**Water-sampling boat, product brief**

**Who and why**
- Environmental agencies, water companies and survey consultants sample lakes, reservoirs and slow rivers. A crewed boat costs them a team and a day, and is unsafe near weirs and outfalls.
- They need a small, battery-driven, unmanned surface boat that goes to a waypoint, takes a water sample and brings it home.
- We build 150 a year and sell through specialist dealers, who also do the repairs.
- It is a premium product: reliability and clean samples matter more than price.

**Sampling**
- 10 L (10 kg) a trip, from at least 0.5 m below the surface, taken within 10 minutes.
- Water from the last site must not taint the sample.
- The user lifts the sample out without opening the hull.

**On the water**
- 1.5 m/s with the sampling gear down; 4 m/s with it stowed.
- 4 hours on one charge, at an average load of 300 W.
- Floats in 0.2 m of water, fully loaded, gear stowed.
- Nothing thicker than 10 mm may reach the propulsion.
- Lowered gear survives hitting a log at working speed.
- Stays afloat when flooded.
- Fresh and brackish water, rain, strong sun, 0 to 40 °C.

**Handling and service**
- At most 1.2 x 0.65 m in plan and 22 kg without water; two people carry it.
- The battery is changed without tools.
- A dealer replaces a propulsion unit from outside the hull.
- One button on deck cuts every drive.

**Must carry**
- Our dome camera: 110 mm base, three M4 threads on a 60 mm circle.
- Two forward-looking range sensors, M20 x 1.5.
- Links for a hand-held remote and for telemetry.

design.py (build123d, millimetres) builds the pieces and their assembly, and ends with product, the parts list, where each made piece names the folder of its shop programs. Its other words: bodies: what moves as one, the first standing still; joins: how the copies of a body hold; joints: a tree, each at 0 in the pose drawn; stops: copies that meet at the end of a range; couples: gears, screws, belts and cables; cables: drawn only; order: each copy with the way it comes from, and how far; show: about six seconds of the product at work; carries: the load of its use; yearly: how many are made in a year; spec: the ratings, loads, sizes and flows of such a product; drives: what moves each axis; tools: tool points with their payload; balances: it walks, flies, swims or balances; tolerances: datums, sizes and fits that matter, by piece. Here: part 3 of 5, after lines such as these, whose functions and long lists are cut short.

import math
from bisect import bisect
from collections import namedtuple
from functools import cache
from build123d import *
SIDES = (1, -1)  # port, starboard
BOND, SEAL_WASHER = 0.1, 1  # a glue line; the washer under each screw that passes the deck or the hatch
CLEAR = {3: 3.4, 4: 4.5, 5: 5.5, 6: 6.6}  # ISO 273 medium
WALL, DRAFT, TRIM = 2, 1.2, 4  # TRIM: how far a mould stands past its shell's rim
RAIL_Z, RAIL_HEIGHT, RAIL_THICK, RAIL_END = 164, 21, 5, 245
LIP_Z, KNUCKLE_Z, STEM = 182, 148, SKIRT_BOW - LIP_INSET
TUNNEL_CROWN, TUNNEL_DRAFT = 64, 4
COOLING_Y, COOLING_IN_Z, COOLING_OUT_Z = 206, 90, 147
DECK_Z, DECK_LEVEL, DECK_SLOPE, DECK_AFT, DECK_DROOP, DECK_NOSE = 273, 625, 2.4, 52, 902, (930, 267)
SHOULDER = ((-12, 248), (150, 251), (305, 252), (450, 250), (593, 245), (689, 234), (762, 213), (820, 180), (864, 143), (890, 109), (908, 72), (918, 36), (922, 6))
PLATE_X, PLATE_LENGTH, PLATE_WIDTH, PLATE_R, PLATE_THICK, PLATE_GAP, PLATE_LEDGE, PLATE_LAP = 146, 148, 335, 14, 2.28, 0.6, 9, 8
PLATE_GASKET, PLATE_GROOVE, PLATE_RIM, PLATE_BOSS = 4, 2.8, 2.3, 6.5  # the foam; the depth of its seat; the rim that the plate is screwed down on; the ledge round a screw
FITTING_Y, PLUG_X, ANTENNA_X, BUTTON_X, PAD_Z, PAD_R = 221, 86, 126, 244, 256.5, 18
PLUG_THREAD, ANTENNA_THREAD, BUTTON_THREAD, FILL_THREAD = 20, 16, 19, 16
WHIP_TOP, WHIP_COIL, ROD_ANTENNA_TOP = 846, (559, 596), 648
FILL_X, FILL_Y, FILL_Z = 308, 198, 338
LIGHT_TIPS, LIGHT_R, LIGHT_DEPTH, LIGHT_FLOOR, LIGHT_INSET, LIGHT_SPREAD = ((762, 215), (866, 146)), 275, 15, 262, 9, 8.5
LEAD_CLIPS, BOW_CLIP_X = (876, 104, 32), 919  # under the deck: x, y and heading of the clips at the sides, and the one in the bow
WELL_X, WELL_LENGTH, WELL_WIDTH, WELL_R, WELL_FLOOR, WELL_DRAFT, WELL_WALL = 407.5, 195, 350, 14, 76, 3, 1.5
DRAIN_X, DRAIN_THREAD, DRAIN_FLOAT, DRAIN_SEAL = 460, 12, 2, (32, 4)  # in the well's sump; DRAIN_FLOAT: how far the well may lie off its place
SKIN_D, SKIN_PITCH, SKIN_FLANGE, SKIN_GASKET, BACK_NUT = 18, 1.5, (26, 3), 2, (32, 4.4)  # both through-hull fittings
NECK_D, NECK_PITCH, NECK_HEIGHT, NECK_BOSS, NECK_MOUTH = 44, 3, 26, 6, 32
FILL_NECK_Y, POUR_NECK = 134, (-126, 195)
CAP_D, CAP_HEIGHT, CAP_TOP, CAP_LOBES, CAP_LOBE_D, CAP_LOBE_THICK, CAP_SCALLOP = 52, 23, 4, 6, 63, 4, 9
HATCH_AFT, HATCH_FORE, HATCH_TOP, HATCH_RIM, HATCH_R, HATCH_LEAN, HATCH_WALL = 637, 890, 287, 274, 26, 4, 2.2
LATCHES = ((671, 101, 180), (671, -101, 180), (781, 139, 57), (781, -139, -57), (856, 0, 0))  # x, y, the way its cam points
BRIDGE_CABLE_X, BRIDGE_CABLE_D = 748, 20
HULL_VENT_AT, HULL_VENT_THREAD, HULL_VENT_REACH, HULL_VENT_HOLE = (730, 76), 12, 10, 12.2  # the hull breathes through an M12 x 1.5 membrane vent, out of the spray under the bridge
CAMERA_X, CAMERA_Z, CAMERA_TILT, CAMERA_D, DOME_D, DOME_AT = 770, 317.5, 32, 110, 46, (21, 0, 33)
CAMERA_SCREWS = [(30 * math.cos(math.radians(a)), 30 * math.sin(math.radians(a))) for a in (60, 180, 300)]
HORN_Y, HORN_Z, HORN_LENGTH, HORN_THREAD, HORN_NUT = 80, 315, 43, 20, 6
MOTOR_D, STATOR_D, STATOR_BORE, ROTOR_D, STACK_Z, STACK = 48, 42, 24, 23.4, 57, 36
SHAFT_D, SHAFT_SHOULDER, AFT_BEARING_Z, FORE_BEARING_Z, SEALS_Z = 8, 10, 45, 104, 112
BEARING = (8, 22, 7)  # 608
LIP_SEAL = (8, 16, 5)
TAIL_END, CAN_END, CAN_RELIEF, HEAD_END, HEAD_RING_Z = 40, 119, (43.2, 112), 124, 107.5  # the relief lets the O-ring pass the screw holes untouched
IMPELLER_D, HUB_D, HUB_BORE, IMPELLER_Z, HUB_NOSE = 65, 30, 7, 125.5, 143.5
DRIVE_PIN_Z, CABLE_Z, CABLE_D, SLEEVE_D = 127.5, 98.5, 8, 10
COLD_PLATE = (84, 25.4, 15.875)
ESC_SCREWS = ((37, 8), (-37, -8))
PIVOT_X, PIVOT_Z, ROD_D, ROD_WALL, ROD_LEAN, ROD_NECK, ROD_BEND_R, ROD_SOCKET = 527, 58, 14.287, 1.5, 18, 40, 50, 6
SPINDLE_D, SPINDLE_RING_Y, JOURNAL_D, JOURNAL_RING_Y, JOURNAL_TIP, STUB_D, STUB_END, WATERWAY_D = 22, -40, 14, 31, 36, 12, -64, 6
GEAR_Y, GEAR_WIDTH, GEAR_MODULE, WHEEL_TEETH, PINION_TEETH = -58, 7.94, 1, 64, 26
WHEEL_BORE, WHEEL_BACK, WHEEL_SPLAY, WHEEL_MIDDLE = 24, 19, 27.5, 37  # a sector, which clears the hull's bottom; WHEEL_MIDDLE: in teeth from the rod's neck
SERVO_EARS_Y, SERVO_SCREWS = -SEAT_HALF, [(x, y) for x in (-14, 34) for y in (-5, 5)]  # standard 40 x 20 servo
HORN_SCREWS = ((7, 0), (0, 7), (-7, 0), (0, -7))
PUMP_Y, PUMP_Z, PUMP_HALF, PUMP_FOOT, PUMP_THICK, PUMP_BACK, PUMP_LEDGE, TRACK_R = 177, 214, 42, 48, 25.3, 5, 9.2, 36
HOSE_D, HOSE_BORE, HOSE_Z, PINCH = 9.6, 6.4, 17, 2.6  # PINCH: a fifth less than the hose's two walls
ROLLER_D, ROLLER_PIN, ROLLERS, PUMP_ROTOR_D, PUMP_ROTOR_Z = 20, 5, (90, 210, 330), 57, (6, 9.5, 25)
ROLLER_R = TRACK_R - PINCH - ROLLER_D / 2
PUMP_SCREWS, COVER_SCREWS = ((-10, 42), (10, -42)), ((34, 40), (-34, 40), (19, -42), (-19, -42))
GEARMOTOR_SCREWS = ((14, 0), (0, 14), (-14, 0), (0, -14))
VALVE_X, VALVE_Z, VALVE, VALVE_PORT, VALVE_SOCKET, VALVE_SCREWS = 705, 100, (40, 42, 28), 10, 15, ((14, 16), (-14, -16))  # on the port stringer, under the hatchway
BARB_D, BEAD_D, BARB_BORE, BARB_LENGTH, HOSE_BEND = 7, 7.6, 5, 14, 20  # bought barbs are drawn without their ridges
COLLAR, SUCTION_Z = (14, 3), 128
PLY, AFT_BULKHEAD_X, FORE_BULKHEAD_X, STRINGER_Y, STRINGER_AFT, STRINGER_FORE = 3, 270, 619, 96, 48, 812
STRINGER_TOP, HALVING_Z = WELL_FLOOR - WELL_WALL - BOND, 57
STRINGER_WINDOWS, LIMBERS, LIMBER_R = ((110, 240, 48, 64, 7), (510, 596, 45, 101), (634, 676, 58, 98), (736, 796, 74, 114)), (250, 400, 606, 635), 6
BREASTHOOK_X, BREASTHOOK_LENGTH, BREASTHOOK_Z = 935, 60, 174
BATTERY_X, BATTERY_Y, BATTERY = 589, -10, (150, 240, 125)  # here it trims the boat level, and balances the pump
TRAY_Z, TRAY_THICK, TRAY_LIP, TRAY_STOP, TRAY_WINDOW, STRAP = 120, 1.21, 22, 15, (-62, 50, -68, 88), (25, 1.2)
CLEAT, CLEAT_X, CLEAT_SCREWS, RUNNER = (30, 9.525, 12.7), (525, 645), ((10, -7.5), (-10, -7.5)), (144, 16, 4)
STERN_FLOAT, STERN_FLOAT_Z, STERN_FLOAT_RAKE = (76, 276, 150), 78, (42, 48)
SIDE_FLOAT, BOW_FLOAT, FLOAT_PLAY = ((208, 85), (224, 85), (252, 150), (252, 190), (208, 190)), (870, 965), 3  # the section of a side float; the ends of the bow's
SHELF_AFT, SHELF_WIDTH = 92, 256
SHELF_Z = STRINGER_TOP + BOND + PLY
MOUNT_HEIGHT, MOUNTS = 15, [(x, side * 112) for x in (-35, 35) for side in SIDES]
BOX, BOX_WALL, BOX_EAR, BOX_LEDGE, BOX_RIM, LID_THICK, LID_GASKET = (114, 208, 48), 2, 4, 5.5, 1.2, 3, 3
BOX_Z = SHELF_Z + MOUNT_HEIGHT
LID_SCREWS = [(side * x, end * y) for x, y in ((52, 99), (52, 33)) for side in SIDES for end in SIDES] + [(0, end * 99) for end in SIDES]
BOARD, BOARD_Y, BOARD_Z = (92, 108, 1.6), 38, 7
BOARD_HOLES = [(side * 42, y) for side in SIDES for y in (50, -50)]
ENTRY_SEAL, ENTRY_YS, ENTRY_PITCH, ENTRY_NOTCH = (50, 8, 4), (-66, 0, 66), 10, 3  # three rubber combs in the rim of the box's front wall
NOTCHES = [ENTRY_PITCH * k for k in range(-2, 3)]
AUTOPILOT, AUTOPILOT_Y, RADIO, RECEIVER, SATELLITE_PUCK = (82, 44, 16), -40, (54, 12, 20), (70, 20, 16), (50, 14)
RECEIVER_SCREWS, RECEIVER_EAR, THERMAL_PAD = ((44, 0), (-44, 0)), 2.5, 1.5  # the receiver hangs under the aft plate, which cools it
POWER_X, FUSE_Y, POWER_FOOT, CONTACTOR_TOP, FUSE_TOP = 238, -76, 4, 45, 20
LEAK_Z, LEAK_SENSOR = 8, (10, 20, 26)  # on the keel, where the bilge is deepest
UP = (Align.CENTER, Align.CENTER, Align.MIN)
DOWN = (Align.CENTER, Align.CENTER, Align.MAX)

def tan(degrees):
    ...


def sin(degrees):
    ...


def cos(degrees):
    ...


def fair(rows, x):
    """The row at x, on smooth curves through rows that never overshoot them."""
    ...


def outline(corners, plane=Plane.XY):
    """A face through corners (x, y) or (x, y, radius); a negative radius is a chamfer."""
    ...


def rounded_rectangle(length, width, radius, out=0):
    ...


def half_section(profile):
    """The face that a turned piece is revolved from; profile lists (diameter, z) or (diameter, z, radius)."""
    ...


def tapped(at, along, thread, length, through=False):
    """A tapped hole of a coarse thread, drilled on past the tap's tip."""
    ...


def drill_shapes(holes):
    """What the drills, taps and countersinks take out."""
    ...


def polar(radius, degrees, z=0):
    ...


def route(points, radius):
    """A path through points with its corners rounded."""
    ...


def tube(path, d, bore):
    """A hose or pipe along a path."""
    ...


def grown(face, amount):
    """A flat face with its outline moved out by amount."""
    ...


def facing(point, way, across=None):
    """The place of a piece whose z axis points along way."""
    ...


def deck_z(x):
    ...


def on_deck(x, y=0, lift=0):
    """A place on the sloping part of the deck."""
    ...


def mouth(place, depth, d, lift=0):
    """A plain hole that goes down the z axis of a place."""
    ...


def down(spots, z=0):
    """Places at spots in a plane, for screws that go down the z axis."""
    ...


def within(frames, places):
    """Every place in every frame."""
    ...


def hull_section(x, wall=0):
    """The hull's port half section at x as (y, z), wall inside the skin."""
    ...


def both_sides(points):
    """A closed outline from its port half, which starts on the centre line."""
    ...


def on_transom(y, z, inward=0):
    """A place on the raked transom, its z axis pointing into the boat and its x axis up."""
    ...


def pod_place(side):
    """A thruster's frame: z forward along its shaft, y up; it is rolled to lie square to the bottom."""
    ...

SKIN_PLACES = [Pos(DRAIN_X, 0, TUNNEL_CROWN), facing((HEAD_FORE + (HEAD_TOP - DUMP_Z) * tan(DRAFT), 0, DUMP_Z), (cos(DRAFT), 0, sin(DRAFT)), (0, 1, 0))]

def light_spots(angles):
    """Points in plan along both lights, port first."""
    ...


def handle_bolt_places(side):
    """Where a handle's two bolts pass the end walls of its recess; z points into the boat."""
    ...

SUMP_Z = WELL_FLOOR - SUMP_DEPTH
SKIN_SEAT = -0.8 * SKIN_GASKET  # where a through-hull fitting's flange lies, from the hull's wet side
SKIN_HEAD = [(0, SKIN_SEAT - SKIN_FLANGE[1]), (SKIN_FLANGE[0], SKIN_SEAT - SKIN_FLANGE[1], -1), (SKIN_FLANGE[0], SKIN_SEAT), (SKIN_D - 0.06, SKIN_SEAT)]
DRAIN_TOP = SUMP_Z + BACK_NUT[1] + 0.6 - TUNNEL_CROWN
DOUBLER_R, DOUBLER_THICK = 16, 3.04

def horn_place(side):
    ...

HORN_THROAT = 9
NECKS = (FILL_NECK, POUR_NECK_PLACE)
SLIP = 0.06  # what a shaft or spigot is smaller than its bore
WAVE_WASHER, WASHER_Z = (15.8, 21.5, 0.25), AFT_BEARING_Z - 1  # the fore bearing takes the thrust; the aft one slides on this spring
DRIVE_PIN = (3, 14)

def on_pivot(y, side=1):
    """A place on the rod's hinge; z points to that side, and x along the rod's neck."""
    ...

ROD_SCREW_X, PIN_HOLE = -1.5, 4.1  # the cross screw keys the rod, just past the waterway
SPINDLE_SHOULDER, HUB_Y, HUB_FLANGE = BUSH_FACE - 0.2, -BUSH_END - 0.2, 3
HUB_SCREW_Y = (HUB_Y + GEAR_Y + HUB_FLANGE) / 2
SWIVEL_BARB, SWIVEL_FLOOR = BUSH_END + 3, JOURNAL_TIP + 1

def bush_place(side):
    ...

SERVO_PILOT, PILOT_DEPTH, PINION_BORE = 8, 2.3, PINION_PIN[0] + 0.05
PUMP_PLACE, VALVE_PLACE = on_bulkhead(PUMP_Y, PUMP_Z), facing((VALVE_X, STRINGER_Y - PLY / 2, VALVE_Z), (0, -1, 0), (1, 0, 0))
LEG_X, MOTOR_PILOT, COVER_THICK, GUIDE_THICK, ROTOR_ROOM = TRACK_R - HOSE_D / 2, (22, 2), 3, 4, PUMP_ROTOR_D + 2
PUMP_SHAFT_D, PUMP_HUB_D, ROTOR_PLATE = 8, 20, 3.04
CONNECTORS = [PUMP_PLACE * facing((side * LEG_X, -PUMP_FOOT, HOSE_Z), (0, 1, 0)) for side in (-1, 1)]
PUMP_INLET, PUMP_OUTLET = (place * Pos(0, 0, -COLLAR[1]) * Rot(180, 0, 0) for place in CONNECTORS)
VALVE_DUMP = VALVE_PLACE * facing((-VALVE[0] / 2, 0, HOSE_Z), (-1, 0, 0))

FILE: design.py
VALVE_OUTLET, VALVE_INLET = (VALVE_PLACE * Pos(side * VALVE_PORT, 0, -PLY) * Rot(180, 0, 0) for side in SIDES)
SWIVEL_OUTLET = bush_place(1) * Pos(0, 0, SWIVEL_BARB)
DUMP_BARB = 9
DUMP_INLET = SKIN_PLACES[1] * Pos(0, 0, DUMP_BARB)
FILL_PLACE = on_deck(FILL_X, FILL_Y)
BARBS = [SWIVEL_OUTLET, PUMP_INLET, PUMP_OUTLET, VALVE_INLET, VALVE_DUMP, DUMP_INLET]


def along(place, distance):
    """The point at a distance up the z axis of a place."""
    return (place * Pos(0, 0, distance)).position


def make_pump_hose():
    """It is stretched round the rotor between the collars of its two connectors, and is changed with them from the hatchway."""
    # It is drawn round where the rollers pinch it shut
    inlet, crown, outlet = ((PUMP_PLACE * Pos(x, y, HOSE_Z)).position for x, y in ((-LEG_X, 0), (0, LEG_X), (LEG_X, 0)))
    with BuildLine() as path:
        Line(along(CONNECTORS[0], 0.5), inlet)
        ThreePointArc(inlet, crown, outlet)
        Line(outlet, along(CONNECTORS[1], 0.5))
    with BuildPart() as part:
        add(tube(path.wire(), HOSE_D, HOSE_BORE))
    return part.part


def line_hose(start, *corners, end):
    """A hose of the sample line from one barb to another."""
    with BuildPart() as part:
        add(tube(route([along(start, 0.5), *corners, along(end, 0.5)], HOSE_BEND), HOSE_D, HOSE_BORE))
    return part.part


def make_suction_hose():
    foot = PUMP_INLET.position
    return line_hose(SWIVEL_OUTLET, along(SWIVEL_OUTLET, 36), (PIVOT_X, foot.Y, SUCTION_Z), (foot.X, foot.Y, SUCTION_Z), end=PUMP_INLET)


def make_delivery_hose():
    return line_hose(PUMP_OUTLET, along(PUMP_OUTLET, 42), along(VALVE_INLET, 45), end=VALVE_INLET)


def make_dump_hose():
    return line_hose(VALVE_DUMP, along(VALVE_DUMP, 38), along(DUMP_INLET, 52), end=DUMP_INLET)


CANISTER_PLACE = Pos(WELL_X, 0, WELL_FLOOR)
FILL_CAP_PLACE, POUR_CAP_PLACE = (CANISTER_PLACE * neck * Pos(0, 0, NECK_HEIGHT) for neck in NECKS)
FILL_TUBE, ELBOW_SPOUT, ELBOW_THREAD = (12, 8), 18, 11
FILL_KNEE = along(FILL_PLACE, (FILL_Z - deck_z(FILL_X)) / cos(DECK_SLOPE))
ELBOW_PLACE = facing(along(FILL_CAP_PLACE, CAP_TOP), (0, 0, 1), FILL_KNEE - Vector(WELL_X, FILL_NECK_Y, FILL_Z))
ELBOW_RISE = FILL_Z - ELBOW_PLACE.position.Z


def make_fill_tube():
    """It runs in one length from the valve to the canister, so no joint lies out of sight. A new one is drawn in by the old."""
    foot, elbow = along(FILL_PLACE, (VALVE_Z - deck_z(FILL_X)) / cos(DECK_SLOPE)), (ELBOW_PLACE * Pos(ELBOW_SPOUT - 10, 0, ELBOW_RISE)).position
    with BuildPart() as part:
        add(tube(route([along(VALVE_OUTLET, BARB_LENGTH - 10), (VALVE_OUTLET.position.X, FILL_Y, VALVE_Z), foot, FILL_KNEE, elbow], 28), *FILL_TUBE))
    return part.part


# ---------------------------------------------------------------- frames, battery tray, control box

def at_station(x):
    """The place of a bulkhead: its x to port and y up, its aft face at x."""
    return facing((x, 0, 0), (1, 0, 0), (0, 1, 0))


def window(left, right, low, high, radius=14):
    return Pos((left + right) / 2, (low + high) / 2) * rounded_rectangle(right - left, high - low, radius)


def bulkhead_face(x, windows):
    """A bulkhead with its halving slots and its windows (y from, y to, z from, z to)."""
    keel, inner, chine, knuckle, foot, _ = hull_section(x + PLY / 2, WALL + 2 * BOND)
    top = deck_z(x) - WALL - BOND
    with BuildSketch() as sketch:
        add(outline(both_sides([keel, inner, (*chine, 12), knuckle, (*foot, 12), (foot[0], LIP_Z), (fair(SHOULDER, x)[1] - 12, top), (0, top)])))
        with Locations(*[(side * STRINGER_Y, 0) for side in SIDES]):
            Rectangle(PLY + 2 * BOND, 2 * HALVING_Z, mode=Mode.SUBTRACT)
        with Locations(*[(side * inner[0], inner[1]) for side in SIDES]):  # limber holes over the chine's inner crease
            Circle(5, mode=Mode.SUBTRACT)
        for sizes in windows:
            add(window(*sizes), mode=Mode.SUBTRACT)
    return sketch.sketch


def make_aft_bulkhead():
    with BuildPart() as part:
        extrude(bulkhead_face(AFT_BULKHEAD_X, [(-29, 29, -20, TUNNEL_CROWN + 4), (-222, -128, 76, 236), (-112, 112, 90, 236), (128, 222, 76, 236)]), PLY, dir=(0, 0, 1))
    return part.part

def make_fore_bulkhead():
    """The battery slides through it; with the battery out, both hands reach the rod's drive from the hatchway."""
    bay = (BATTERY_Y - BATTERY[1] / 2 - 5, BATTERY_Y + BATTERY[1] / 2 + 5, TRAY_Z - 2, TRAY_Z + TRAY_STOP + BATTERY[2] + 2, 6)
    leads = (176, 215, 120, 158)
    with BuildPart() as part:
        with BuildSketch():
            add(bulkhead_face(FORE_BULKHEAD_X, [(-15, 15, -20, 18), (-222, -150, 98, 250), bay, (-78, 78, 48, 140), leads]))
            with Locations((PUMP_Y - LEG_X, SUCTION_Z), (FILL_Y, VALVE_Z)):
                Circle(8, mode=Mode.SUBTRACT)
            with Locations((PUMP_Y, PUMP_Z)):
                Circle(19, mode=Mode.SUBTRACT)
                with Locations(*PUMP_SCREWS):
                    Circle(CLEAR[4] / 2, mode=Mode.SUBTRACT)
        extrude(amount=PLY, dir=(0, 0, 1))
    return part.part


def make_breasthook():
    """It ties the bow's sides together, and carries the compass far from the motors' current."""
    edge = []
    for k in range(-2, 3):
        x = BREASTHOOK_X + k * BREASTHOOK_LENGTH / 4
        (foot_y, foot_z), (top_y, top_z) = hull_section(x, WALL + BOND)[-2:]
        edge.append((x, foot_y + (top_y - foot_y) * (BREASTHOOK_Z - foot_z) / (top_z - foot_z)))
    with BuildPart() as part:
        with BuildSketch():
            with BuildLine():
                sides = [Spline(*[(x, side * y) for x, y in edge]) for side in SIDES]
                for end in (0, 1):
                    Line(sides[0] @ end, sides[1] @ end)
            make_face()
        extrude(amount=PLY, dir=(0, 0, 1))
    return part.part


def bottom_z(x, y):
    """The inside of the hull's bottom."""
    (_, keel), (chine_y, chine_z) = hull_section(x, WALL + BOND / 2)[:2]
    return keel + (chine_z - keel) * y / chine_y


@cache
def make_stringer():
    """It carries the shelf, the well and the battery's tray; ahead of the tray it is a skid for the battery. Both have the valve's holes."""
    seat, skid, step = TRAY_Z, BATTERY_X + BATTERY[0] / 2 + 4, WELL_X + WELL_LENGTH / 2
    stations = [STRINGER_AFT + (STRINGER_FORE - STRINGER_AFT) * k / 20 for k in range(21)]
    with BuildPart() as part:
        with BuildSketch():
            with BuildLine():
                bottom = Spline(*[(x, bottom_z(x, STRINGER_Y + PLY / 2)) for x in stations])
                top = [(STRINGER_FORE, TRAY_Z + TRAY_STOP), (skid, TRAY_Z + TRAY_STOP), (skid, seat), (step - 2, seat), (step - 6, STRINGER_TOP), (SHELF_AFT, STRINGER_TOP), (STRINGER_AFT, 50)]
                Polyline(bottom @ 1, *top, bottom @ 0)
            make_face()
            with Locations(*[(x + PLY / 2, HALVING_Z) for x in (AFT_BULKHEAD_X, FORE_BULKHEAD_X)]):
                Rectangle(PLY + 2 * BOND, TRAY_Z, align=(Align.CENTER, Align.MIN), mode=Mode.SUBTRACT)
            with Locations(*[(x, seat) for x in CLEAT_X]), Locations(*CLEAT_SCREWS):
                Circle(CLEAR[4] / 2, mode=Mode.SUBTRACT)
            with Locations((VALVE_X, VALVE_Z)):
                with Locations(*VALVE_SCREWS):
                    Circle(CLEAR[4] / 2, mode=Mode.SUBTRACT)
                for side, d in zip(SIDES, (VALVE_SOCKET + 1, HOSE_D + 2)):
                    with Locations((side * VALVE_PORT, 0)):
                        Circle(d / 2, mode=Mode.SUBTRACT)
            with Locations(*[(x, bottom_z(x, STRINGER_Y)) for x in LIMBERS]):
                Circle(LIMBER_R, mode=Mode.SUBTRACT)
            for sizes in STRINGER_WINDOWS:
                add(window(*sizes), mode=Mode.SUBTRACT)
        extrude(amount=PLY, dir=(0, 0, 1))
    return part.part


CONTACTOR_SCREWS, FUSE_SCREWS = [(0, side * 25) for side in SIDES], [(side * 20, 0) for side in SIDES]
MOUNT_HOLES = [(PLATE_X + x, y) for x, y in MOUNTS]
POWER_HOLES = [(POWER_X + x, middle + y) for middle, spots in ((0, CONTACTOR_SCREWS), (FUSE_Y, FUSE_SCREWS)) for x, y in spots]


def make_shelf():
    length = AFT_BULKHEAD_X - BOND - SHELF_AFT
    with BuildPart() as part:
        with BuildSketch():
            with Locations((SHELF_AFT + length / 2, 0)):
                RectangleRounded(length, SHELF_WIDTH, 6)
            with Locations((PLATE_X + 5, 0)):
                RectangleRounded(80, 140, 14, mode=Mode.SUBTRACT)
            with Locations(*MOUNT_HOLES, *POWER_HOLES):
                Circle(CLEAR[4] / 2, mode=Mode.SUBTRACT)
        extrude(amount=PLY)
    return part.part


TRAY = (BATTERY[0] + 3, BATTERY[1] + 3)  # between its lips
TRAY_LIPS = (BATTERY[1] - 30, BATTERY[0] - 12)


CLEAT_Y = STRINGER_Y - PLY / 2 - CLEAT[1] / 2
TRAY_SCREWS = [(x - BATTERY_X, side * CLEAT_Y - BATTERY_Y) for side in SIDES for x in CLEAT_X]
CLEAT_HOLES = [tapped((0, 0, 0), (0, 0, -1), 4, CLEAT[2], through=True), *[tapped((x, CLEAT[1] / 2, z), (0, -1, 0), 4, CLEAT[1], through=True) for x, z in CLEAT_SCREWS]]


@cache
def make_cleat():
    """It is bolted through a stringer, and the tray is screwed down on it."""
    with BuildPart() as part:
        Box(*CLEAT, align=DOWN)
        add(drill_shapes(CLEAT_HOLES), mode=Mode.SUBTRACT)
    return part.part


@cache
def make_runner():
    """The battery slides on it, over the heads of the tray's screws."""
    with BuildPart() as part:
        with BuildSketch():
            RectangleRounded(*RUNNER[:2], 3)
            with Locations(*[(x - BATTERY_X, 0) for x in CLEAT_X]):
                Circle(4.5, mode=Mode.SUBTRACT)
        extrude(amount=RUNNER[2])
    return part.part


def make_battery_tray():
    """The battery drops behind its low front lip. Four upright screws hold it, and with it out the rod's drive lies open."""
    t = TRAY_THICK
    with BuildPart() as part:
        for inside, length, plane, lip in zip(TRAY, TRAY_LIPS, (Plane.XZ, Plane.YZ), (TRAY_STOP, TRAY_LIP)):
            half = inside / 2
            ends = [[(side * (half + t), 0, 2 * t), (side * (half + t), high), (side * half, high), (side * half, t, t)] for side, high in zip(SIDES, (lip, TRAY_LIP))]
            extrude(outline(ends[0] + ends[1][::-1], plane), length / 2, both=True)
        extrude(window(*TRAY_WINDOW), t, mode=Mode.SUBTRACT)
        with Locations(*TRAY_SCREWS):
            Cylinder(CLEAR[4] / 2, t, align=UP, mode=Mode.SUBTRACT)
    return part.part


# The floats keep the boat up when it is flooded. They come cut to size, and are bonded with epoxy
def make_stern_float():
    (thick, width, height), (run, rise) = STERN_FLOAT, STERN_FLOAT_RAKE
    with BuildPart() as part:
        extrude(outline([(0, 0), (height - rise, 0), (height, run), (height, thick), (0, thick)], Plane.XZ), width / 2, both=True)
    return part.part


@cache
def make_side_float():
    """It is bonded between both bulkheads."""
    with BuildPart() as part:
        extrude(outline(SIDE_FLOAT, Plane.YZ), (FORE_BULKHEAD_X - AFT_BULKHEAD_X - PLY) / 2 - BOND, both=True)
    return part.part


def make_bow_float():
    """It is bonded under the breasthook."""
    ends = []
    for x in BOW_FLOAT:
        keel, inner, _, knuckle, *_ = hull_section(x, WALL + FLOAT_PLAY)
        ends.append(outline([*both_sides([keel, inner, knuckle, (knuckle[0], BREASTHOOK_Z - BOND)])], Plane.YZ.offset(x)))
    with BuildPart() as part:
        loft(ends, ruled=True)
    return part.part


BOX_PLACE = Pos(PLATE_X, 0, BOX_Z)
LID_Z = BOX[2] + 0.7 * LID_GASKET  # the top of the rim that the lid is screwed down on


def box_outline(out=0):
    return rounded_rectangle(*BOX[:2], max(5, 1 - out), out)


def box_mouth():
    """The opening of the control box, round the bosses of the lid's screws."""
    with BuildSketch() as sketch:
        add(box_outline(-BOX_LEDGE))
        with Locations(*LID_SCREWS):
            Circle(BOX_LEDGE, mode=Mode.SUBTRACT)
    return sketch.sketch


def make_control_box():
    with BuildPart() as part:
        extrude(box_outline(), LID_Z)
        extrude(Pos(0, 0, BOX[2]) * box_outline(-BOX_RIM), LID_GASKET, mode=Mode.SUBTRACT)
        with BuildSketch():
            with Locations(*{(x, 0) for x, _ in MOUNTS}):
                SlotCenterToCenter(2 * MOUNTS[0][1], 16, rotation=90)
        extrude(amount=BOX_EAR)
        with BuildSketch(Plane.XY.offset(BOX_WALL)):
            add(box_outline(-BOX_WALL))
            with Locations(*LID_SCREWS):
                Circle(BOX_LEDGE - 1, mode=Mode.SUBTRACT)
        extrude(amount=BOX[2] - BOX_WALL - 3, mode=Mode.SUBTRACT)
        extrude(Pos(0, 0, BOX[2]) * box_mouth(), -3, mode=Mode.SUBTRACT)
        with Locations(*[(x, BOARD_Y + y, BOARD_Z) for x, y in BOARD_HOLES]):
            Cylinder(4, BOARD_Z, align=DOWN)
            Cylinder(2, 5.5, align=DOWN, mode=Mode.SUBTRACT)
        with Locations(*down(LID_SCREWS, BOX[2])):
            Cylinder(2, 8, align=DOWN, mode=Mode.SUBTRACT)
        with Locations(*MOUNTS):
            Cylinder(CLEAR[4] / 2, BOX_EAR, align=UP, mode=Mode.SUBTRACT)
        with Locations(*[(BOX[0] / 2 - BOX_LEDGE / 2, y, BOX[2] - ENTRY_SEAL[1]) for y in ENTRY_YS]):  # open to the rim, so that each lead is laid in with its plug on
            with Locations((0, 0, -BOX_WALL)):
                Box(BOX_LEDGE, ENTRY_SEAL[0] + 2 * BOX_WALL, ENTRY_SEAL[1], align=UP)
            Box(BOX_LEDGE, ENTRY_SEAL[0], BOX[2], align=UP, mode=Mode.SUBTRACT)
    return part.part


def make_box_gasket():
    with BuildPart() as part:
        with BuildSketch():
            add(box_outline(-BOX_RIM - 0.3))
            add(box_mouth(), mode=Mode.SUBTRACT)
            with Locations(*LID_SCREWS):
                Circle(CLEAR[3] / 2, mode=Mode.SUBTRACT)
        extrude(amount=LID_GASKET)
    return part.part


def make_box_lid():
    with BuildPart() as part:
        with BuildSketch():
            add(box_outline())
            with Locations(*LID_SCREWS):
                Circle(CLEAR[3] / 2, mode=Mode.SUBTRACT)
        extrude(amount=LID_THICK)
    return part.part


@cache
def make_entry_seal():
    """Its notches grip the leads, and the lid's gasket shuts them."""
    length, height, thick = ENTRY_SEAL
    with BuildPart() as part:
        with BuildSketch():
            Rectangle(length, height, align=(Align.CENTER, Align.MIN))
            with Locations(*[(y, height) for y in NOTCHES]):
                SlotOverall(2 * ENTRY_NOTCH, ENTRY_NOTCH, rotation=90, mode=Mode.SUBTRACT)
        extrude(amount=thick)
    return part.part


def make_board():
    with BuildPart() as part:
        with BuildSketch():
            Rectangle(*BOARD[:2])
            with Locations(*BOARD_HOLES):
                Circle(1.6, mode=Mode.SUBTRACT)
        extrude(amount=BOARD[2])
    return part.part


# ---------------------------------------------------------------- standard parts

def hexagon(across_flats, z=0):
    with BuildSketch(Plane.XY.offset(z)) as sketch:
        RegularPolygon(across_flats / 2, 6, major_radius=False)
    return sketch.sketch


def ring_profile(bore, d, low, high):
    return [(bore, low), (d, low), (d, high), (bore, high)]


@cache
def make_ring(bore, d, height):
    """A washer, clip, rotor or plain ring, from z = 0."""
    with BuildPart() as part:
        revolve(half_section(ring_profile(bore, d, 0, height)), Axis.Z)
    return part.part


BALL_D, BALL_CIRCLE = 2, 13.8  # a bearing's balls are drawn as one bead in its outer ring, which runs in the inner one


@cache
def make_inner_ring():
    with BuildPart() as part:
        add(make_ring(BEARING[0], 12.5, BEARING[2]))
        with Locations((0, 0, BEARING[2] / 2)):
            Torus(BALL_CIRCLE / 2, BALL_D / 2 + 0.06, mode=Mode.SUBTRACT)
    return part.part


@cache
def make_outer_ring():
    with BuildPart() as part:
        add(make_ring(13, *BEARING[1:]))
        with Locations((0, 0, BEARING[2] / 2)):
            Torus(BALL_CIRCLE / 2, BALL_D / 2)
    return part.part


@cache
def make_insert(d, length):
    with BuildPart() as part:
        revolve(half_section(ring_profile(d, d + 1, -length, 0)), Axis.Z)
    return part.part


BUTTON_HEADS = {3: (5.7, 1.65, 2), 4: (7.6, 2.2, 2.5), 6: (10.5, 3.3, 4)}  # ISO 7380: across, high, key


@cache
def make_button_screw(d, length):
    across, high, key = BUTTON_HEADS[d]
    with BuildPart() as part:
        revolve(half_section([(0, -length), (d, -length, -0.12 * d), (d, 0), (across, 0), (across, 0.2 * high), (0.6 * across, high, 0.45 * d), (0, high)]), Axis.Z)
        extrude(hexagon(key, high), -0.7 * high, mode=Mode.SUBTRACT)
    return part.part


@cache
def make_countersunk_screw(d, length):
    """ISO 10642."""
    with BuildPart() as part:
        revolve(half_section([(0, -length), (d, -length, -0.1 * d), (d, -0.62 * d), (2.24 * d, 0), (0, 0)]), Axis.Z)
        extrude(hexagon(BUTTON_HEADS[d][2]), -0.37 * d, mode=Mode.SUBTRACT)
    return part.part


@cache
def make_cap_screw(length):
    """ISO 4762 M5."""
    with BuildPart() as part:
        revolve(half_section([(0, -length), (5, -length, -0.6), (5, 0), (8.5, 0), (8.5, 5, -0.4), (0, 5)]), Axis.Z)
        extrude(hexagon(4, 5), -2.7, mode=Mode.SUBTRACT)
    return part.part


@cache
def make_set_screw(d, length):
    """ISO 4026."""
    with BuildPart() as part:
        revolve(half_section([(0, -length), (d, -length, -0.1 * d), (d, 0), (0, 0)]), Axis.Z)
        extrude(hexagon(d / 2), -0.4 * length, mode=Mode.SUBTRACT)
    return part.part


@cache
def make_nut(d, across_flats, height):
    with BuildPart() as part:
        revolve(half_section([(d, 0), (across_flats * 1.16, 0, -0.06 * across_flats), (across_flats * 1.16, height, -0.06 * across_flats), (d, height)]), Axis.Z)
        extrude(hexagon(across_flats), height, mode=Mode.INTERSECT)
    return part.part


@cache
def make_lock_nut(d, across_flats, nut, height):
    """ISO 10511."""
    with BuildPart() as part:
        add(make_nut(d, across_flats, nut))
        revolve(half_section([(d, nut), (0.94 * across_flats, nut), (0.8 * across_flats, height), (d, height)]), Axis.Z)
    return part.part


BONDING_NUT = 4.2


@cache
def make_bonding_nut():
    with BuildPart() as part:
        add(make_nut(4, 7, BONDING_NUT))
        revolve(half_section(ring_profile(4, 15, 0, 1)), Axis.Z)
    return part.part


@cache
def make_dowel(d, length):
    """ISO 2338."""
    with BuildPart() as part:
        revolve(half_section([(0, 0), (d, 0, -0.1 * d), (d, length, -0.1 * d), (0, length)]), Axis.Z)
    return part.part


@cache
def make_o_ring(bore, cord):
    with BuildPart() as part:
        Torus((bore + cord) / 2, cord / 2)
    return part.part


@cache
def make_wave_washer():
    """It is drawn 0.2 into the bearing that it presses on."""
    bore, d, t = WAVE_WASHER
    half_wave, rise = (bore + d) / 8, AFT_BEARING_Z - WASHER_Z + 0.2 - t
    with BuildPart() as part:
        with BuildSketch(Plane.XZ):
            with BuildLine():
                faces = [Spline(*[(k * half_wave, z + rise * (k % 2 == 0)) for k in range(-3, 4)], tangents=[(1, 0)] * 7) for z in (0, t)]
                for end in (0, 1):
                    Line(faces[0] @ end, faces[1] @ end)
            make_face()
        extrude(amount=d, both=True)
        revolve(half_section(ring_profile(bore, d, -1, 3)), Axis.Z, mode=Mode.INTERSECT)
    return part.part


@cache
def make_lip_seal():
    bore, d, width = LIP_SEAL
    with BuildPart() as part:
        revolve(half_section([(bore + 0.6, 0), (d + 0.2, 0), (d + 0.2, width), (d - 2, width), (d - 2, 1.2), (bore + 3, 1.2), (bore + 2, width - 0.5), (bore - 0.4, width - 1)]), Axis.Z)
    return part.part


# ---------------------------------------------------------------- bought units

END_TURNS = 4


@cache
def make_stator():
    low, high = STACK_Z, STACK_Z + STACK
    with BuildPart() as part:
        revolve(half_section(ring_profile(STATOR_BORE, STATOR_D, low, high)), Axis.Z)
        revolve(half_section([(d, z, 1.5) for d, z in ring_profile(STATOR_BORE + 2, STATOR_D - 3, low - END_TURNS, high + END_TURNS)]), Axis.Z)
    return part.part


ESC = (62, 30, 20)
ESC_FOOT = 2


@cache
def make_motor_controller():
    with BuildPart() as part:
        extrude(rounded_rectangle(*COLD_PLATE[:2], 3), ESC_FOOT)
        extrude(rounded_rectangle(*ESC[:2], 3), ESC[2])
        with Locations(*ESC_SCREWS):
            Cylinder(CLEAR[3] / 2, ESC_FOOT, align=UP, mode=Mode.SUBTRACT)
    return part.part


FITTING_THREAD = 8  # how long the M8 thread of a hose fitting is


@cache
def make_hose_fitting(barb, length, bore):
    """An M8 fitting with a hexagon of 11, and a barb or a short spout."""
    with BuildPart() as part:
        extrude(hexagon(11), 3.5)
        revolve(half_section([(0, -FITTING_THREAD), (8, -FITTING_THREAD, -0.7), (8, 0), (barb, 0), (barb, 4 + length, -0.3), (0, 4 + length)]), Axis.Z)
        Hole(bore / 2)
    return part.part


def make_dump_fitting():
    end = DUMP_BARB + BARB_LENGTH
    with BuildPart() as part:
        revolve(half_section([*SKIN_HEAD, (SKIN_D - 0.06, DUMP_BARB, -0.6), (BARB_D, DUMP_BARB), (BARB_D, end, -0.4), (0, end)]), Axis.Z)
        Hole(BARB_BORE / 2)
    return part.part


@cache
def make_back_nut():
    with BuildPart() as part:
        add(make_nut(SKIN_D, 24, BACK_NUT[1]))
        revolve(half_section(ring_profile(SKIN_D, BACK_NUT[0], 0, 1.5)), Axis.Z)
    return part.part


@cache
def make_connector():
    d, thick = COLLAR
    low, high = -thick - BARB_LENGTH, BARB_LENGTH
    with BuildPart() as part:
        revolve(half_section([(BARB_BORE, low), (BARB_D, low, -0.4), (BARB_D, -thick), (d, -thick), (d, 0), (BARB_D, 0), (BARB_D, high, -0.4), (BARB_BORE, high)]), Axis.Z)
    return part.part


CHECK_VALVE, CHECK_FLANGE = 10, (16, 1.2)  # its thread's length, and the flange that tightens and seals on the drain's end


def make_check_valve():
    with BuildPart() as part:
        revolve(half_section([(6, CHECK_FLANGE[1]), CHECK_FLANGE, (CHECK_FLANGE[0], 0), (DRAIN_THREAD, 0), (DRAIN_THREAD, -CHECK_VALVE, -0.8), (6, -CHECK_VALVE)]), Axis.Z)
        extrude(hexagon(6.1, CHECK_FLANGE[1]), -3, mode=Mode.SUBTRACT)
    return part.part


SLIP_D, SLIP_THREAD, SLIP_END, SLIP_FLAT = 38, 22, GEAR_WIDTH + 9, SPINDLE_D / 2 - 1
HUB_SCREW = facing((0, SLIP_FLAT, GEAR_Y - HUB_SCREW_Y), (0, 1, 0))


def make_slip_hub():
    """Its collar is drilled for the cross screw."""
    foot, sleeve = GEAR_Y - HUB_Y, WHEEL_BORE - SLIP
    with BuildPart() as part:
        revolve(half_section([
            (STUB_D, foot, -0.4), (SPINDLE_D, foot), (SPINDLE_D, -HUB_FLANGE), (SLIP_D, -HUB_FLANGE, -0.5), (SLIP_D, 0), (sleeve, 0), (sleeve, GEAR_WIDTH - 0.5, -0.4),
            (SLIP_THREAD, GEAR_WIDTH - 0.5), (SLIP_THREAD, SLIP_END, -0.5), (STUB_D, SLIP_END),
        ]), Axis.Z)
        with Locations((0, SLIP_FLAT + 1, foot)):
            Box(SPINDLE_D, 2, -HUB_FLANGE - foot, align=UP, mode=Mode.SUBTRACT)
        add(drill_shapes([mouth(HUB_SCREW, SPINDLE_D, PIN_HOLE)]), mode=Mode.SUBTRACT)
    return part.part


def make_slip_nut():
    """With it are drawn the pressure plate, its lining and the disc springs."""
    with BuildPart() as part:
        revolve(half_section([(SLIP_THREAD, GEAR_WIDTH), (SLIP_D, GEAR_WIDTH), (SLIP_D, GEAR_WIDTH + 3), (SLIP_D - 6, GEAR_WIDTH + 5), (SLIP_THREAD, GEAR_WIDTH + 5)]), Axis.Z)
        with Locations((0, 0, GEAR_WIDTH + 5)):
            add(make_nut(SLIP_THREAD, 27, SLIP_END - GEAR_WIDTH - 5))
    return part.part


SERVO_EAR, SERVO_TOP, SERVO_DISC = 2.5, 10, 4.5  # the first two over the ears' underside; SERVO_DISC: how thick the output's disc is
SERVO_FACE = SERVO_EARS_Y - GEAR_Y


def make_servo():
    with BuildPart() as part:
        extrude(Pos(10, 0, SERVO_TOP) * rounded_rectangle(40, 20, 1.5), -37)
        extrude(Pos(10, 0) * rounded_rectangle(54.5, 18, 1.5), SERVO_EAR)
        with Locations(*SERVO_SCREWS):
            Cylinder(CLEAR[3] / 2, SERVO_EAR, align=UP, mode=Mode.SUBTRACT)
        with Locations((0, 0, SERVO_TOP)):
            Cylinder(3, 6, align=DOWN, mode=Mode.SUBTRACT)
    return part.part


def make_servo_output():
    back = SERVO_FACE - SERVO_DISC
    with BuildPart() as part:
        revolve(half_section([(0, SERVO_TOP - 5.9), (5.9, SERVO_TOP - 5.9), (5.9, back), (20, back), (20, SERVO_FACE), (SERVO_PILOT - SLIP, SERVO_FACE), (SERVO_PILOT - SLIP, SERVO_FACE + 2), (0, SERVO_FACE + 2)]), Axis.Z)
        with Locations(*down(HORN_SCREWS, SERVO_FACE)):
            Cylinder(1.5, SERVO_DISC, align=DOWN, mode=Mode.SUBTRACT)
    return part.part


GEARMOTOR_LENGTH, PUMP_FLAT = 85, 3


def make_gearmotor():
    with BuildPart() as part:
        revolve(half_section([(0, -GEARMOTOR_LENGTH), (34, -GEARMOTOR_LENGTH, 2), (34, -34), (36, -34), (36, 0), (MOTOR_PILOT[0], 0), MOTOR_PILOT, (PUMP_SHAFT_D + 0.1, MOTOR_PILOT[1]), (PUMP_SHAFT_D + 0.1, -10), (0, -10)]), Axis.Z)
        with Locations(*GEARMOTOR_SCREWS):
            Cylinder(1.5, 7, align=DOWN, mode=Mode.SUBTRACT)
    return part.part


def make_gearmotor_shaft():
    with BuildPart() as part:
        revolve(half_section([(0, -9.9), (PUMP_SHAFT_D, -9.9), (PUMP_SHAFT_D, 22, -0.4), (0, 22)]), Axis.Z)
        with Locations((0, -PUMP_FLAT - 2, 8)):
            Box(PUMP_SHAFT_D, 4, 15, align=UP, mode=Mode.SUBTRACT)
    return part.part


VALVE_COIL = (26, 30)


def make_valve():
    width, height, depth = VALVE
    with BuildPart() as part:
        extrude(rounded_rectangle(width, height, 3), depth)
        with Locations((0, 0, depth)):
            Cylinder(VALVE_COIL[0] / 2, VALVE_COIL[1], align=UP)
        inlet, outlet, dump = (VALVE_PLACE.inverse() * barb for barb in (VALVE_INLET, VALVE_OUTLET, VALVE_DUMP))
        for port, d in ((inlet, BARB_D), (dump, BARB_D), (outlet, VALVE_SOCKET)):
            with Locations(port * Pos(0, 0, -PLY)):
                Cylinder(d / 2, PLY + BARB_LENGTH, align=UP)
            with Locations(port):
                Cylinder(BARB_BORE / 2, 2 * BARB_LENGTH, mode=Mode.SUBTRACT)
        with Locations(outlet * Pos(0, 0, BARB_LENGTH)):
            Cylinder(FILL_TUBE[0] / 2 - 0.1, 10, align=DOWN, mode=Mode.SUBTRACT)
        with Locations((0, 0, BARB_LENGTH - PLY - 3)):
            Box(2 * VALVE_PORT + 6, 6, 6, mode=Mode.SUBTRACT)
        with Locations(*VALVE_SCREWS):
            Cylinder(CLEAR[4] / 2, depth, align=UP, mode=Mode.SUBTRACT)
    return part.part


def make_deck_gland():
    """The fill tube passes through its O-ring and collet."""
    with BuildPart() as part:
        extrude(hexagon(22), 4)
        revolve(half_section([*panel_thread(FILL_THREAD), (0, 0)]), Axis.Z)
        Hole(FILL_TUBE[0] / 2 - 0.1)
    return part.part


def make_elbow():
    spout = facing((0, 0, ELBOW_RISE), (1, 0, 0))
    with BuildPart() as part:
        revolve(half_section([(0, -ELBOW_THREAD), (12, -ELBOW_THREAD, -0.8), (12, 0), (14, 0), (14, 12), (17, 12), (17, ELBOW_RISE + 9, 2), (0, ELBOW_RISE + 9)]), Axis.Z)
        extrude(hexagon(17), 6)
        with Locations(spout):
            Cylinder(7.5, ELBOW_SPOUT, align=UP)
            Cylinder(FILL_TUBE[1] / 2 - 0.5, ELBOW_SPOUT, align=UP, mode=Mode.SUBTRACT)
        with Locations(spout * Pos(0, 0, ELBOW_SPOUT)):
            Cylinder(FILL_TUBE[0] / 2 - 0.1, 10, align=DOWN, mode=Mode.SUBTRACT)
        with Locations((0, 0, -ELBOW_THREAD)):
            Cylinder(FILL_TUBE[1] / 2 - 0.5, ELBOW_THREAD + ELBOW_RISE + 5, align=UP, mode=Mode.SUBTRACT)
    return part.part


TRAY_PLACE = Pos(BATTERY_X, BATTERY_Y, TRAY_Z)
BATTERY_PLACE = TRAY_PLACE * Pos(0, 0, TRAY_THICK + RUNNER[2])
BATTERY_PLUG, BATTERY_PLUG_AT = (16, 36, 34), (BATTERY[0] / 2 + 8, -50, 50)


def make_battery():
    """Its handle and plug face the hatchway."""
    grip = Plane((BATTERY[0] / 2, 0, BATTERY[2] - 18), x_dir=(0, -1, 0), z_dir=(0, 0, 1))
    with BuildPart() as part:
        Box(*BATTERY, align=UP)
        fillet(part.edges(), 6)
        with Locations(BATTERY_PLUG_AT):
            Box(*BATTERY_PLUG)
        extrude(outline(both_sides([(0, 22), (48, 22, 3), (48, 0), (58, 0), (58, 30, 8), (0, 30)]), grip), 10, both=True)
    return part.part


def make_strap():
    """It goes fore and aft round tray and battery, behind the handle, so that the battery can't pitch; its buckle faces the hatchway."""
    half, face, top = TRAY[0] / 2 + TRAY_THICK, BATTERY[0] / 2, TRAY_THICK + RUNNER[2] + BATTERY[2]
    loop = outline([(half, 0, 2 * TRAY_THICK), (half, TRAY_STOP + 1), (face, top, 6), (-face, top, 6), (-half, TRAY_LIP + 1), (-half, 0, 2 * TRAY_THICK)], Plane.XZ)
    with BuildPart() as part:
        extrude(grown(loop, STRAP[1]), STRAP[0] / 2, both=True)
        with Locations((face + 5.5, 0, top / 2)):
            Box(9, 31, 36)
        extrude(loop, STRAP[0], both=True, mode=Mode.SUBTRACT)
    return part.part


MOUNT_THREAD = 6


@cache
def make_rubber_mount():
    with BuildPart() as part:
        revolve(half_section([(4, 0), (15, 0), (15, MOUNT_HEIGHT), (4, MOUNT_HEIGHT), (4, MOUNT_HEIGHT - MOUNT_THREAD), (0, MOUNT_HEIGHT - MOUNT_THREAD), (0, MOUNT_THREAD), (4, MOUNT_THREAD)]), Axis.Z)
    return part.part


CONTACTOR_STUDS, FUSE_STUDS, STUD = {"in": (0, -10), "out": (0, 10)}, {"plus in": (14, 22), "plus out": (-12, 22), "minus in": (14, -22), "minus out": (-12, -22)}, 8


def make_contactor():
    with BuildPart() as part:
        extrude(rounded_rectangle(42, 62, 6), POWER_FOOT)
        Cylinder(20, CONTACTOR_TOP, align=UP)
        with Locations(*down(CONTACTOR_STUDS.values(), CONTACTOR_TOP)):
            Cylinder(5, STUD, align=UP)
        with Locations(*CONTACTOR_SCREWS):
            Cylinder(CLEAR[4] / 2, POWER_FOOT, align=UP, mode=Mode.SUBTRACT)
    return part.part


def make_fuse_block():
    with BuildPart() as part:
        extrude(rounded_rectangle(52, 72, 5), FUSE_TOP)
        with Locations(*down(FUSE_STUDS.values(), FUSE_TOP)):
            Cylinder(5, STUD, align=UP)
        with Locations(*down(FUSE_SCREWS, FUSE_TOP)):
            CounterBoreHole(CLEAR[4] / 2, 4.5, FUSE_TOP - POWER_FOOT)
    return part.part


def make_module(size):
    """A cased electronic unit."""
    with BuildPart() as part:
        extrude(rounded_rectangle(*size[:2], 3), size[2])
        chamfer(part.edges().group_by(Axis.Z)[-1], 1)
    return part.part


RECEIVER_FACE = 0.8 * THERMAL_PAD


def make_receiver():
    with BuildPart() as part:
        with Locations((0, 0, RECEIVER_FACE)):
            add(make_module(RECEIVER))
        with BuildSketch(Plane.XY.offset(BONDING_NUT)):
            SlotCenterToCenter(2 * RECEIVER_SCREWS[0][0], 12)
            with Locations(*RECEIVER_SCREWS):
                Circle(CLEAR[4] / 2, mode=Mode.SUBTRACT)
        extrude(amount=RECEIVER_EAR)
    return part.part


def make_thermal_pad():
    with BuildPart() as part:
        extrude(rounded_rectangle(*RECEIVER[:2], 3), THERMAL_PAD)
    return part.part


def make_satellite_receiver():
    with BuildPart() as part:
        revolve(half_section([(0, 0), (SATELLITE_PUCK[0], 0), (*SATELLITE_PUCK, 4), (0, SATELLITE_PUCK[1])]), Axis.Z)
    return part.part


CAMERA_HEIGHT, CAMERA_RIM, CAMERA_BROW, CAMERA_FACET = 50, 12, 45, 24


def make_camera():
    with BuildPart() as part:
        with BuildSketch(Plane.XZ):
            with BuildLine():
                Polyline((0, CAMERA_HEIGHT), (0, 0), (CAMERA_D / 2 - 1, 0), (CAMERA_D / 2, CAMERA_RIM))
                RadiusArc((0, CAMERA_HEIGHT), (CAMERA_D / 2, CAMERA_RIM), 59)
            make_face()
        revolve(axis=Axis.Z)
        revolve(half_section(ring_profile(CAMERA_D - 2, CAMERA_D + 2, CAMERA_RIM - 1.2, CAMERA_RIM - 0.4)), Axis.Z, mode=Mode.SUBTRACT)  # the seam between base and cover
        split(bisect_by=Plane.XY.offset(CAMERA_BROW), keep=Keep.BOTTOM)
        split(bisect_by=Plane(Vector(DOME_AT) + Vector(0, 0, 7), z_dir=(sin(CAMERA_FACET), 0, cos(CAMERA_FACET))), keep=Keep.BOTTOM)
        with Locations(DOME_AT):
            Sphere(DOME_D / 2, mode=Mode.SUBTRACT)
        with PolarLocations(CAMERA_D / 2 - 6, 3), Locations((0, 0, CAMERA_RIM + 2)):
            Cylinder(2.5, CAMERA_HEIGHT, align=UP, mode=Mode.SUBTRACT)
        with Locations(*CAMERA_SCREWS):
            Cylinder(2, 7, align=UP, mode=Mode.SUBTRACT)
    return part.part


def make_camera_dome():
    with BuildPart() as part:
        Sphere(DOME_D / 2)
    return part.part


SENSOR_BACK, SENSOR_FACE = -30, HORN_NUT + HORN_THROAT


@cache
def make_sensor():
    with BuildPart() as part:
        revolve(half_section([(0, SENSOR_BACK), (HORN_THREAD, SENSOR_BACK, -1), (HORN_THREAD, SENSOR_FACE, -1), (0, SENSOR_FACE)]), Axis.Z)
    return part.part


def make_hatch_socket():
    with BuildPart() as part:
        revolve(half_section([(0, -18), (BRIDGE_CABLE_D - 0.2, -18, -1), (BRIDGE_CABLE_D - 0.2, BOND), (26, BOND), (26, 3), (0, 3)]), Axis.Z)
    return part.part


def make_hull_vent():
    """Air passes the windows in its cap, the membrane and the bore; its O-ring is left undrawn"""
    bore, membrane, cap = 7, 3, 6
    with BuildPart() as part:
        revolve(half_section([(0, -HULL_VENT_REACH), (HULL_VENT_THREAD, -HULL_VENT_REACH, -0.6), (HULL_VENT_THREAD, 0), (15, 0), (15, cap, 0.8), (0, cap)]), Axis.Z)
        extrude(hexagon(16), membrane)
        with Locations((0, 0, membrane)):
            Cylinder(bore / 2, membrane + HULL_VENT_REACH, align=DOWN, mode=Mode.SUBTRACT)
        with Locations((0, 0, membrane + 0.5)), PolarLocations(0, 3):
            Box(16, 4, 1.5, align=UP, mode=Mode.SUBTRACT)
    return part.part


LAMP, LAMP_LUG, LED_PITCH = (10, 66, 7), 1.5, 11
LAMP_SCREW = polar(LIGHT_R - LIGHT_INSET, LIGHT_SPREAD)


@cache
def make_lamp():
    """The lens's screws hold it behind the deck's window, with its LEDs looking outboard: from dead ahead to past the beam."""
    with BuildPart() as part:
        with Locations((0, 0, SEAL_WASHER - BOND)):
            Box(*LAMP, align=DOWN)
        with BuildSketch():
            SlotCenterToCenter(2 * LAMP_SCREW.Y, 8, rotation=90)
            with Locations(*[(0, side * LAMP_SCREW.Y) for side in SIDES]):
                Circle(CLEAR[3] / 2, mode=Mode.SUBTRACT)
        extrude(amount=-LAMP_LUG)
        with Locations(*[facing((LAMP[0] / 2, LED_PITCH * (k - 2.5), -1.8), (1, 0, 0)) for k in range(6)]):
            Cylinder(2, 2, align=UP)
    return part.part


CLIP_EYE = 4.5  # over its base


@cache
def make_lead_clip():
    with BuildPart() as part:
        extrude(rounded_rectangle(10, 12, 1.5), 1.2)
        with BuildSketch(Plane.YZ):
            add(outline([(-3.2, 0), (3.2, 0), (3.2, CLIP_EYE + 3.2, 3), (-3.2, CLIP_EYE + 3.2, 3)]))
            with Locations((0, CLIP_EYE)):
                Circle(2, mode=Mode.SUBTRACT)
        extrude(amount=2.5, both=True)
    return part.part


# Each deck fitting comes with an O-ring under its flange, which is left undrawn
PANEL_THREAD, PANEL_NUT = 14, 5  # how far a deck fitting reaches down, and its nut's height
SOCKET_TOP, PLUG_TOP, PLUG_NUT_TOP, WHIP_BASE_TOP, SLEEVE_TOP = (z - PAD_Z for z in (279, 307, 328, 306, 342))


def panel_thread(d):
    return [(0, -PANEL_THREAD), (d, -PANEL_THREAD, -0.6), (d, 0)]

@cache
def make_thruster_socket():
    with BuildPart() as part:
        revolve(half_section([*panel_thread(PLUG_THREAD), (28, 0), (28, SOCKET_TOP, -1.5), (18, SOCKET_TOP), (18, SOCKET_TOP - 12), (0, SOCKET_TOP - 12)]), Axis.Z)
        with PolarLocations(15, 8), Locations((0, 0, 3)):
            Cylinder(2.2, SOCKET_TOP, align=UP, mode=Mode.SUBTRACT)
    return part.part


@cache
def make_thruster_plug():
    with BuildPart() as part:
        revolve(half_section([(0, SOCKET_TOP - 11), (18, SOCKET_TOP - 11, -0.6), (18, SOCKET_TOP), (22, SOCKET_TOP), (18, PLUG_TOP), (0, PLUG_TOP)]), Axis.Z)
    return part.part


@cache
def make_plug_nut():
    with BuildPart() as part:
        revolve(half_section([(0, PLUG_TOP), (19, PLUG_TOP), (19, PLUG_NUT_TOP, 4), (0, PLUG_NUT_TOP)]), Axis.Z)
    return part.part


def make_whip_base():
    with BuildPart() as part:
        revolve(half_section([*panel_thread(ANTENNA_THREAD), (27, 0), (27, 30, 40), (23, WHIP_BASE_TOP), (8, WHIP_BASE_TOP), (8, WHIP_BASE_TOP - 12), (0, WHIP_BASE_TOP - 12)]), Axis.Z)
    return part.part


def make_whip():
    foot, (low, high), top = WHIP_BASE_TOP, [z - PAD_Z for z in WHIP_COIL], WHIP_TOP - PAD_Z
    steps = [(23, foot), (23, foot + 2), (15, foot + 7), (15, foot + 20), (11, foot + 20), (11, foot + 50), (7, foot + 50), (7, foot + 84), (3.5, foot + 84), (3.5, low), (9, low), (9, high), (2.5, high), (2.5, top)]
    with BuildPart() as part:
        revolve(half_section([(0, foot - 10), (8, foot - 10, -0.7), (8, foot), *steps, (0, top)]), Axis.Z)
    return part.part


def make_antenna_socket():
    seams = [corner for z in (20, 42) for corner in ((22, z), (20.5, z + 0.8), (22, z + 1.6))]
    with BuildPart() as part:
        revolve(half_section([*panel_thread(ANTENNA_THREAD), (28, 0), (28, 2), (22, 2), *seams, (22, SLEEVE_TOP), (16, SLEEVE_TOP), (16, SLEEVE_TOP - 14), (0, SLEEVE_TOP - 14)]), Axis.Z)
    return part.part


def make_rod_antenna():
    top = ROD_ANTENNA_TOP - PAD_Z
    with BuildPart() as part:
        revolve(half_section([(0, SLEEVE_TOP - 12), (16, SLEEVE_TOP - 12, -0.6), (16, SLEEVE_TOP), (20, SLEEVE_TOP), (20, top - 17), (22, top - 17), (22, top, 2), (0, top)]), Axis.Z)
    return part.part


def make_button():
    with BuildPart() as part:
        revolve(half_section([*panel_thread(BUTTON_THREAD), (23, 0), (22, 1.8), (16, 1.8), (16, 0.6), (13, 0.6), (13, 1.8), (0, 1.8)]), Axis.Z)
    return part.part


def make_service_socket():
    with BuildPart() as part:
        revolve(half_section([*panel_thread(BUTTON_THREAD), (26, 0), (26, 8), (20, 8), (20, 14, -0.6), (0, 14)]), Axis.Z)
        extrude(outline([(15, 0), (0, 21, 4), (-15, 0), (0, -21, 4)]), 2)  # the lugs of its flange
    return part.part


def make_service_cap():
    with BuildPart() as part:
        revolve(half_section([(20, 8), (27, 8), (27, 17, 1.5), (0, 17), (0, 14.5), (20, 14.5)]), Axis.Z)
    return part.part


# ---------------------------------------------------------------- where each copy stands, in the boat's frame

HERE, FLIP = Location(), Rot(180, 0, 0)
PODS = [pod_place(side) for side in SIDES]
BUSHES = [bush_place(side) for side in SIDES]
COLD_PLATES = [on_transom(side * COOLING_Y, (COOLING_IN_Z + COOLING_OUT_Z) / 2, WALL + BOND) for side in SIDES]
POD_BEARINGS = within(PODS, [Pos(0, 0, AFT_BEARING_Z), Pos(0, 0, FORE_BEARING_Z)])
WHEEL_PLACE = on_pivot(GEAR_Y, -1)
ROLLER_AXES = [PUMP_PLACE * Pos(polar(ROLLER_R, angle)) for angle in ROLLERS]
POWER_PLACES = [Pos(POWER_X, y, SHELF_Z) for y in (0, FUSE_Y)]
MOUNT_PLACES = within([Pos(PLATE_X, 0, SHELF_Z)], down(MOUNTS))
BOARD_PLACE = BOX_PLACE * Pos(0, BOARD_Y, BOARD_Z)
PLATE_PLACE = on_deck(PLATE_X, 0, -WALL - BOND)
PLATE_SEAT_PLACE = PLATE_PLACE * Pos(0, 0, -PLATE_GROOVE)
PUCK_PLACE, LEAK_PLACE = Pos(BREASTHOOK_X, 0, BREASTHOOK_Z + PLY), Pos(FORE_BULKHEAD_X + PLY + LEAK_SENSOR[0] / 2, 0, LEAK_Z)
COOLING_INLETS = [on_transom(side * COOLING_Y, COOLING_IN_Z) * FLIP for side in SIDES]
HANDLE_BOLTS = [place for side in SIDES for place in handle_bolt_places(side)]
LENS_BOLTS = light_spots((-LIGHT_SPREAD, LIGHT_SPREAD))
LATCH_PLACES = [Pos(x, y, HATCH_TOP) * Rot(0, 0, way) for x, y, way in LATCHES]
HORNS = [horn_place(side) for side in SIDES]
SOCKETS, AERIALS = ([Pos(x, side * FITTING_Y, PAD_Z) for side in SIDES] for x in (PLUG_X, ANTENNA_X))
SWITCHES = [on_deck(BUTTON_X, side * FITTING_Y) for side in SIDES]
UNDER_DECK, UNDER_PAD = Pos(0, 0, -WALL) * FLIP, Pos(0, 0, -WALL - BOND - DOUBLER_THICK)
CLEATS = [Pos(x, side * CLEAT_Y, TRAY_Z) * Rot(0, 0, 90 - 90 * side) for side in SIDES for x in CLEAT_X]
CLEAT_BOLTS = within(CLEATS, [facing((x, CLEAT[1] / 2 + PLY, z), (0, 1, 0)) for x, z in CLEAT_SCREWS])
RECEIVER_PLACE = PLATE_PLACE * Rot(0, 0, 90) * FLIP
RIB_Z = HATCH_TOP - HATCH_WALL - BOND
BOW_DROOP = math.degrees(math.atan2(DECK_Z - DECK_NOSE[1], DECK_NOSE[0] - DECK_DROOP))
SIDE_CLIPS = [Pos(LEAD_CLIPS[0], side * LEAD_CLIPS[1], DECK_Z) * Rot(0, 0, side * LEAD_CLIPS[2] - 90) for side in SIDES]
BOW_CLIP = Pos(BOW_CLIP_X, 0, DECK_Z - (BOW_CLIP_X - DECK_DROOP) * tan(BOW_DROOP)) * Rot(0, BOW_DROOP, 0) * Rot(0, 0, -90)

PLACES = {
    "Hull": [HERE],
    "Deck": [HERE],
    "Seam": [HERE],
    "Rub rail": [Pos(0, 0, RAIL_Z)],
    "Well": [HERE],
    "Drain": SKIN_PLACES[:1],
    "Drain valve": [SKIN_PLACES[0] * Pos(0, 0, DRAIN_TOP)],
    "Drain seal": [SKIN_PLACES[0] * Pos(0, 0, WALL)],
    "Dump fitting": SKIN_PLACES[1:],
    "Skin gasket": within(SKIN_PLACES, [Pos(0, 0, SKIN_SEAT)]),
    "Back nut": [Pos(DRAIN_X, 0, SUMP_Z), SKIN_PLACES[1] * Pos(0, 0, WALL + WALL * tan(DRAFT))],
    "Stringer": [facing((0, side * STRINGER_Y + PLY / 2, 0), (0, -1, 0), (1, 0, 0)) for side in SIDES],
    "Aft bulkhead": [at_station(AFT_BULKHEAD_X)],
    "Fore bulkhead": [at_station(FORE_BULKHEAD_X)],
    "Breasthook": [Pos(0, 0, BREASTHOOK_Z)],
    "Shelf": [Pos(0, 0, SHELF_Z - PLY)],
    "Stern float": [on_transom(0, STERN_FLOAT_Z, WALL + BOND)],
    "Side float": [Pos((AFT_BULKHEAD_X + PLY + FORE_BULKHEAD_X) / 2, 0) * Rot(0, 0, 90 - 90 * side) for side in SIDES],
    "Bow float": [HERE],
    # thrusters
    "Pod ring": PODS,
    "Motor can": PODS,
    "Tail cone": PODS,
    "Seal head": PODS,
    "Stator": PODS,
    "Rotor": within(PODS, [Pos(0, 0, STACK_Z)]),
    "Thruster shaft": PODS,
    "Bearing 2RS inner ring": POD_BEARINGS,
    "Bearing 2RS outer ring": POD_BEARINGS,
    "Wave washer": within(PODS, [Pos(0, 0, WASHER_Z)]),
    "Lip seal": within(PODS, [Pos(0, 0, SEALS_Z + k * LIP_SEAL[2]) for k in (1, 0)]),
    "Head O-ring": within(PODS, [Pos(0, 0, HEAD_RING_Z)]),
    "Drive pin": within(PODS, [facing((-DRIVE_PIN[1] / 2, 0, DRIVE_PIN_Z), (1, 0, 0))]),
    "Port impeller": PODS[:1],
    "Starboard impeller": PODS[1:],
    "Impeller lock nut": within(PODS, [Pos(0, 0, HUB_NOSE)]),
    "Wear ring": PODS,
    "Intake": PODS,
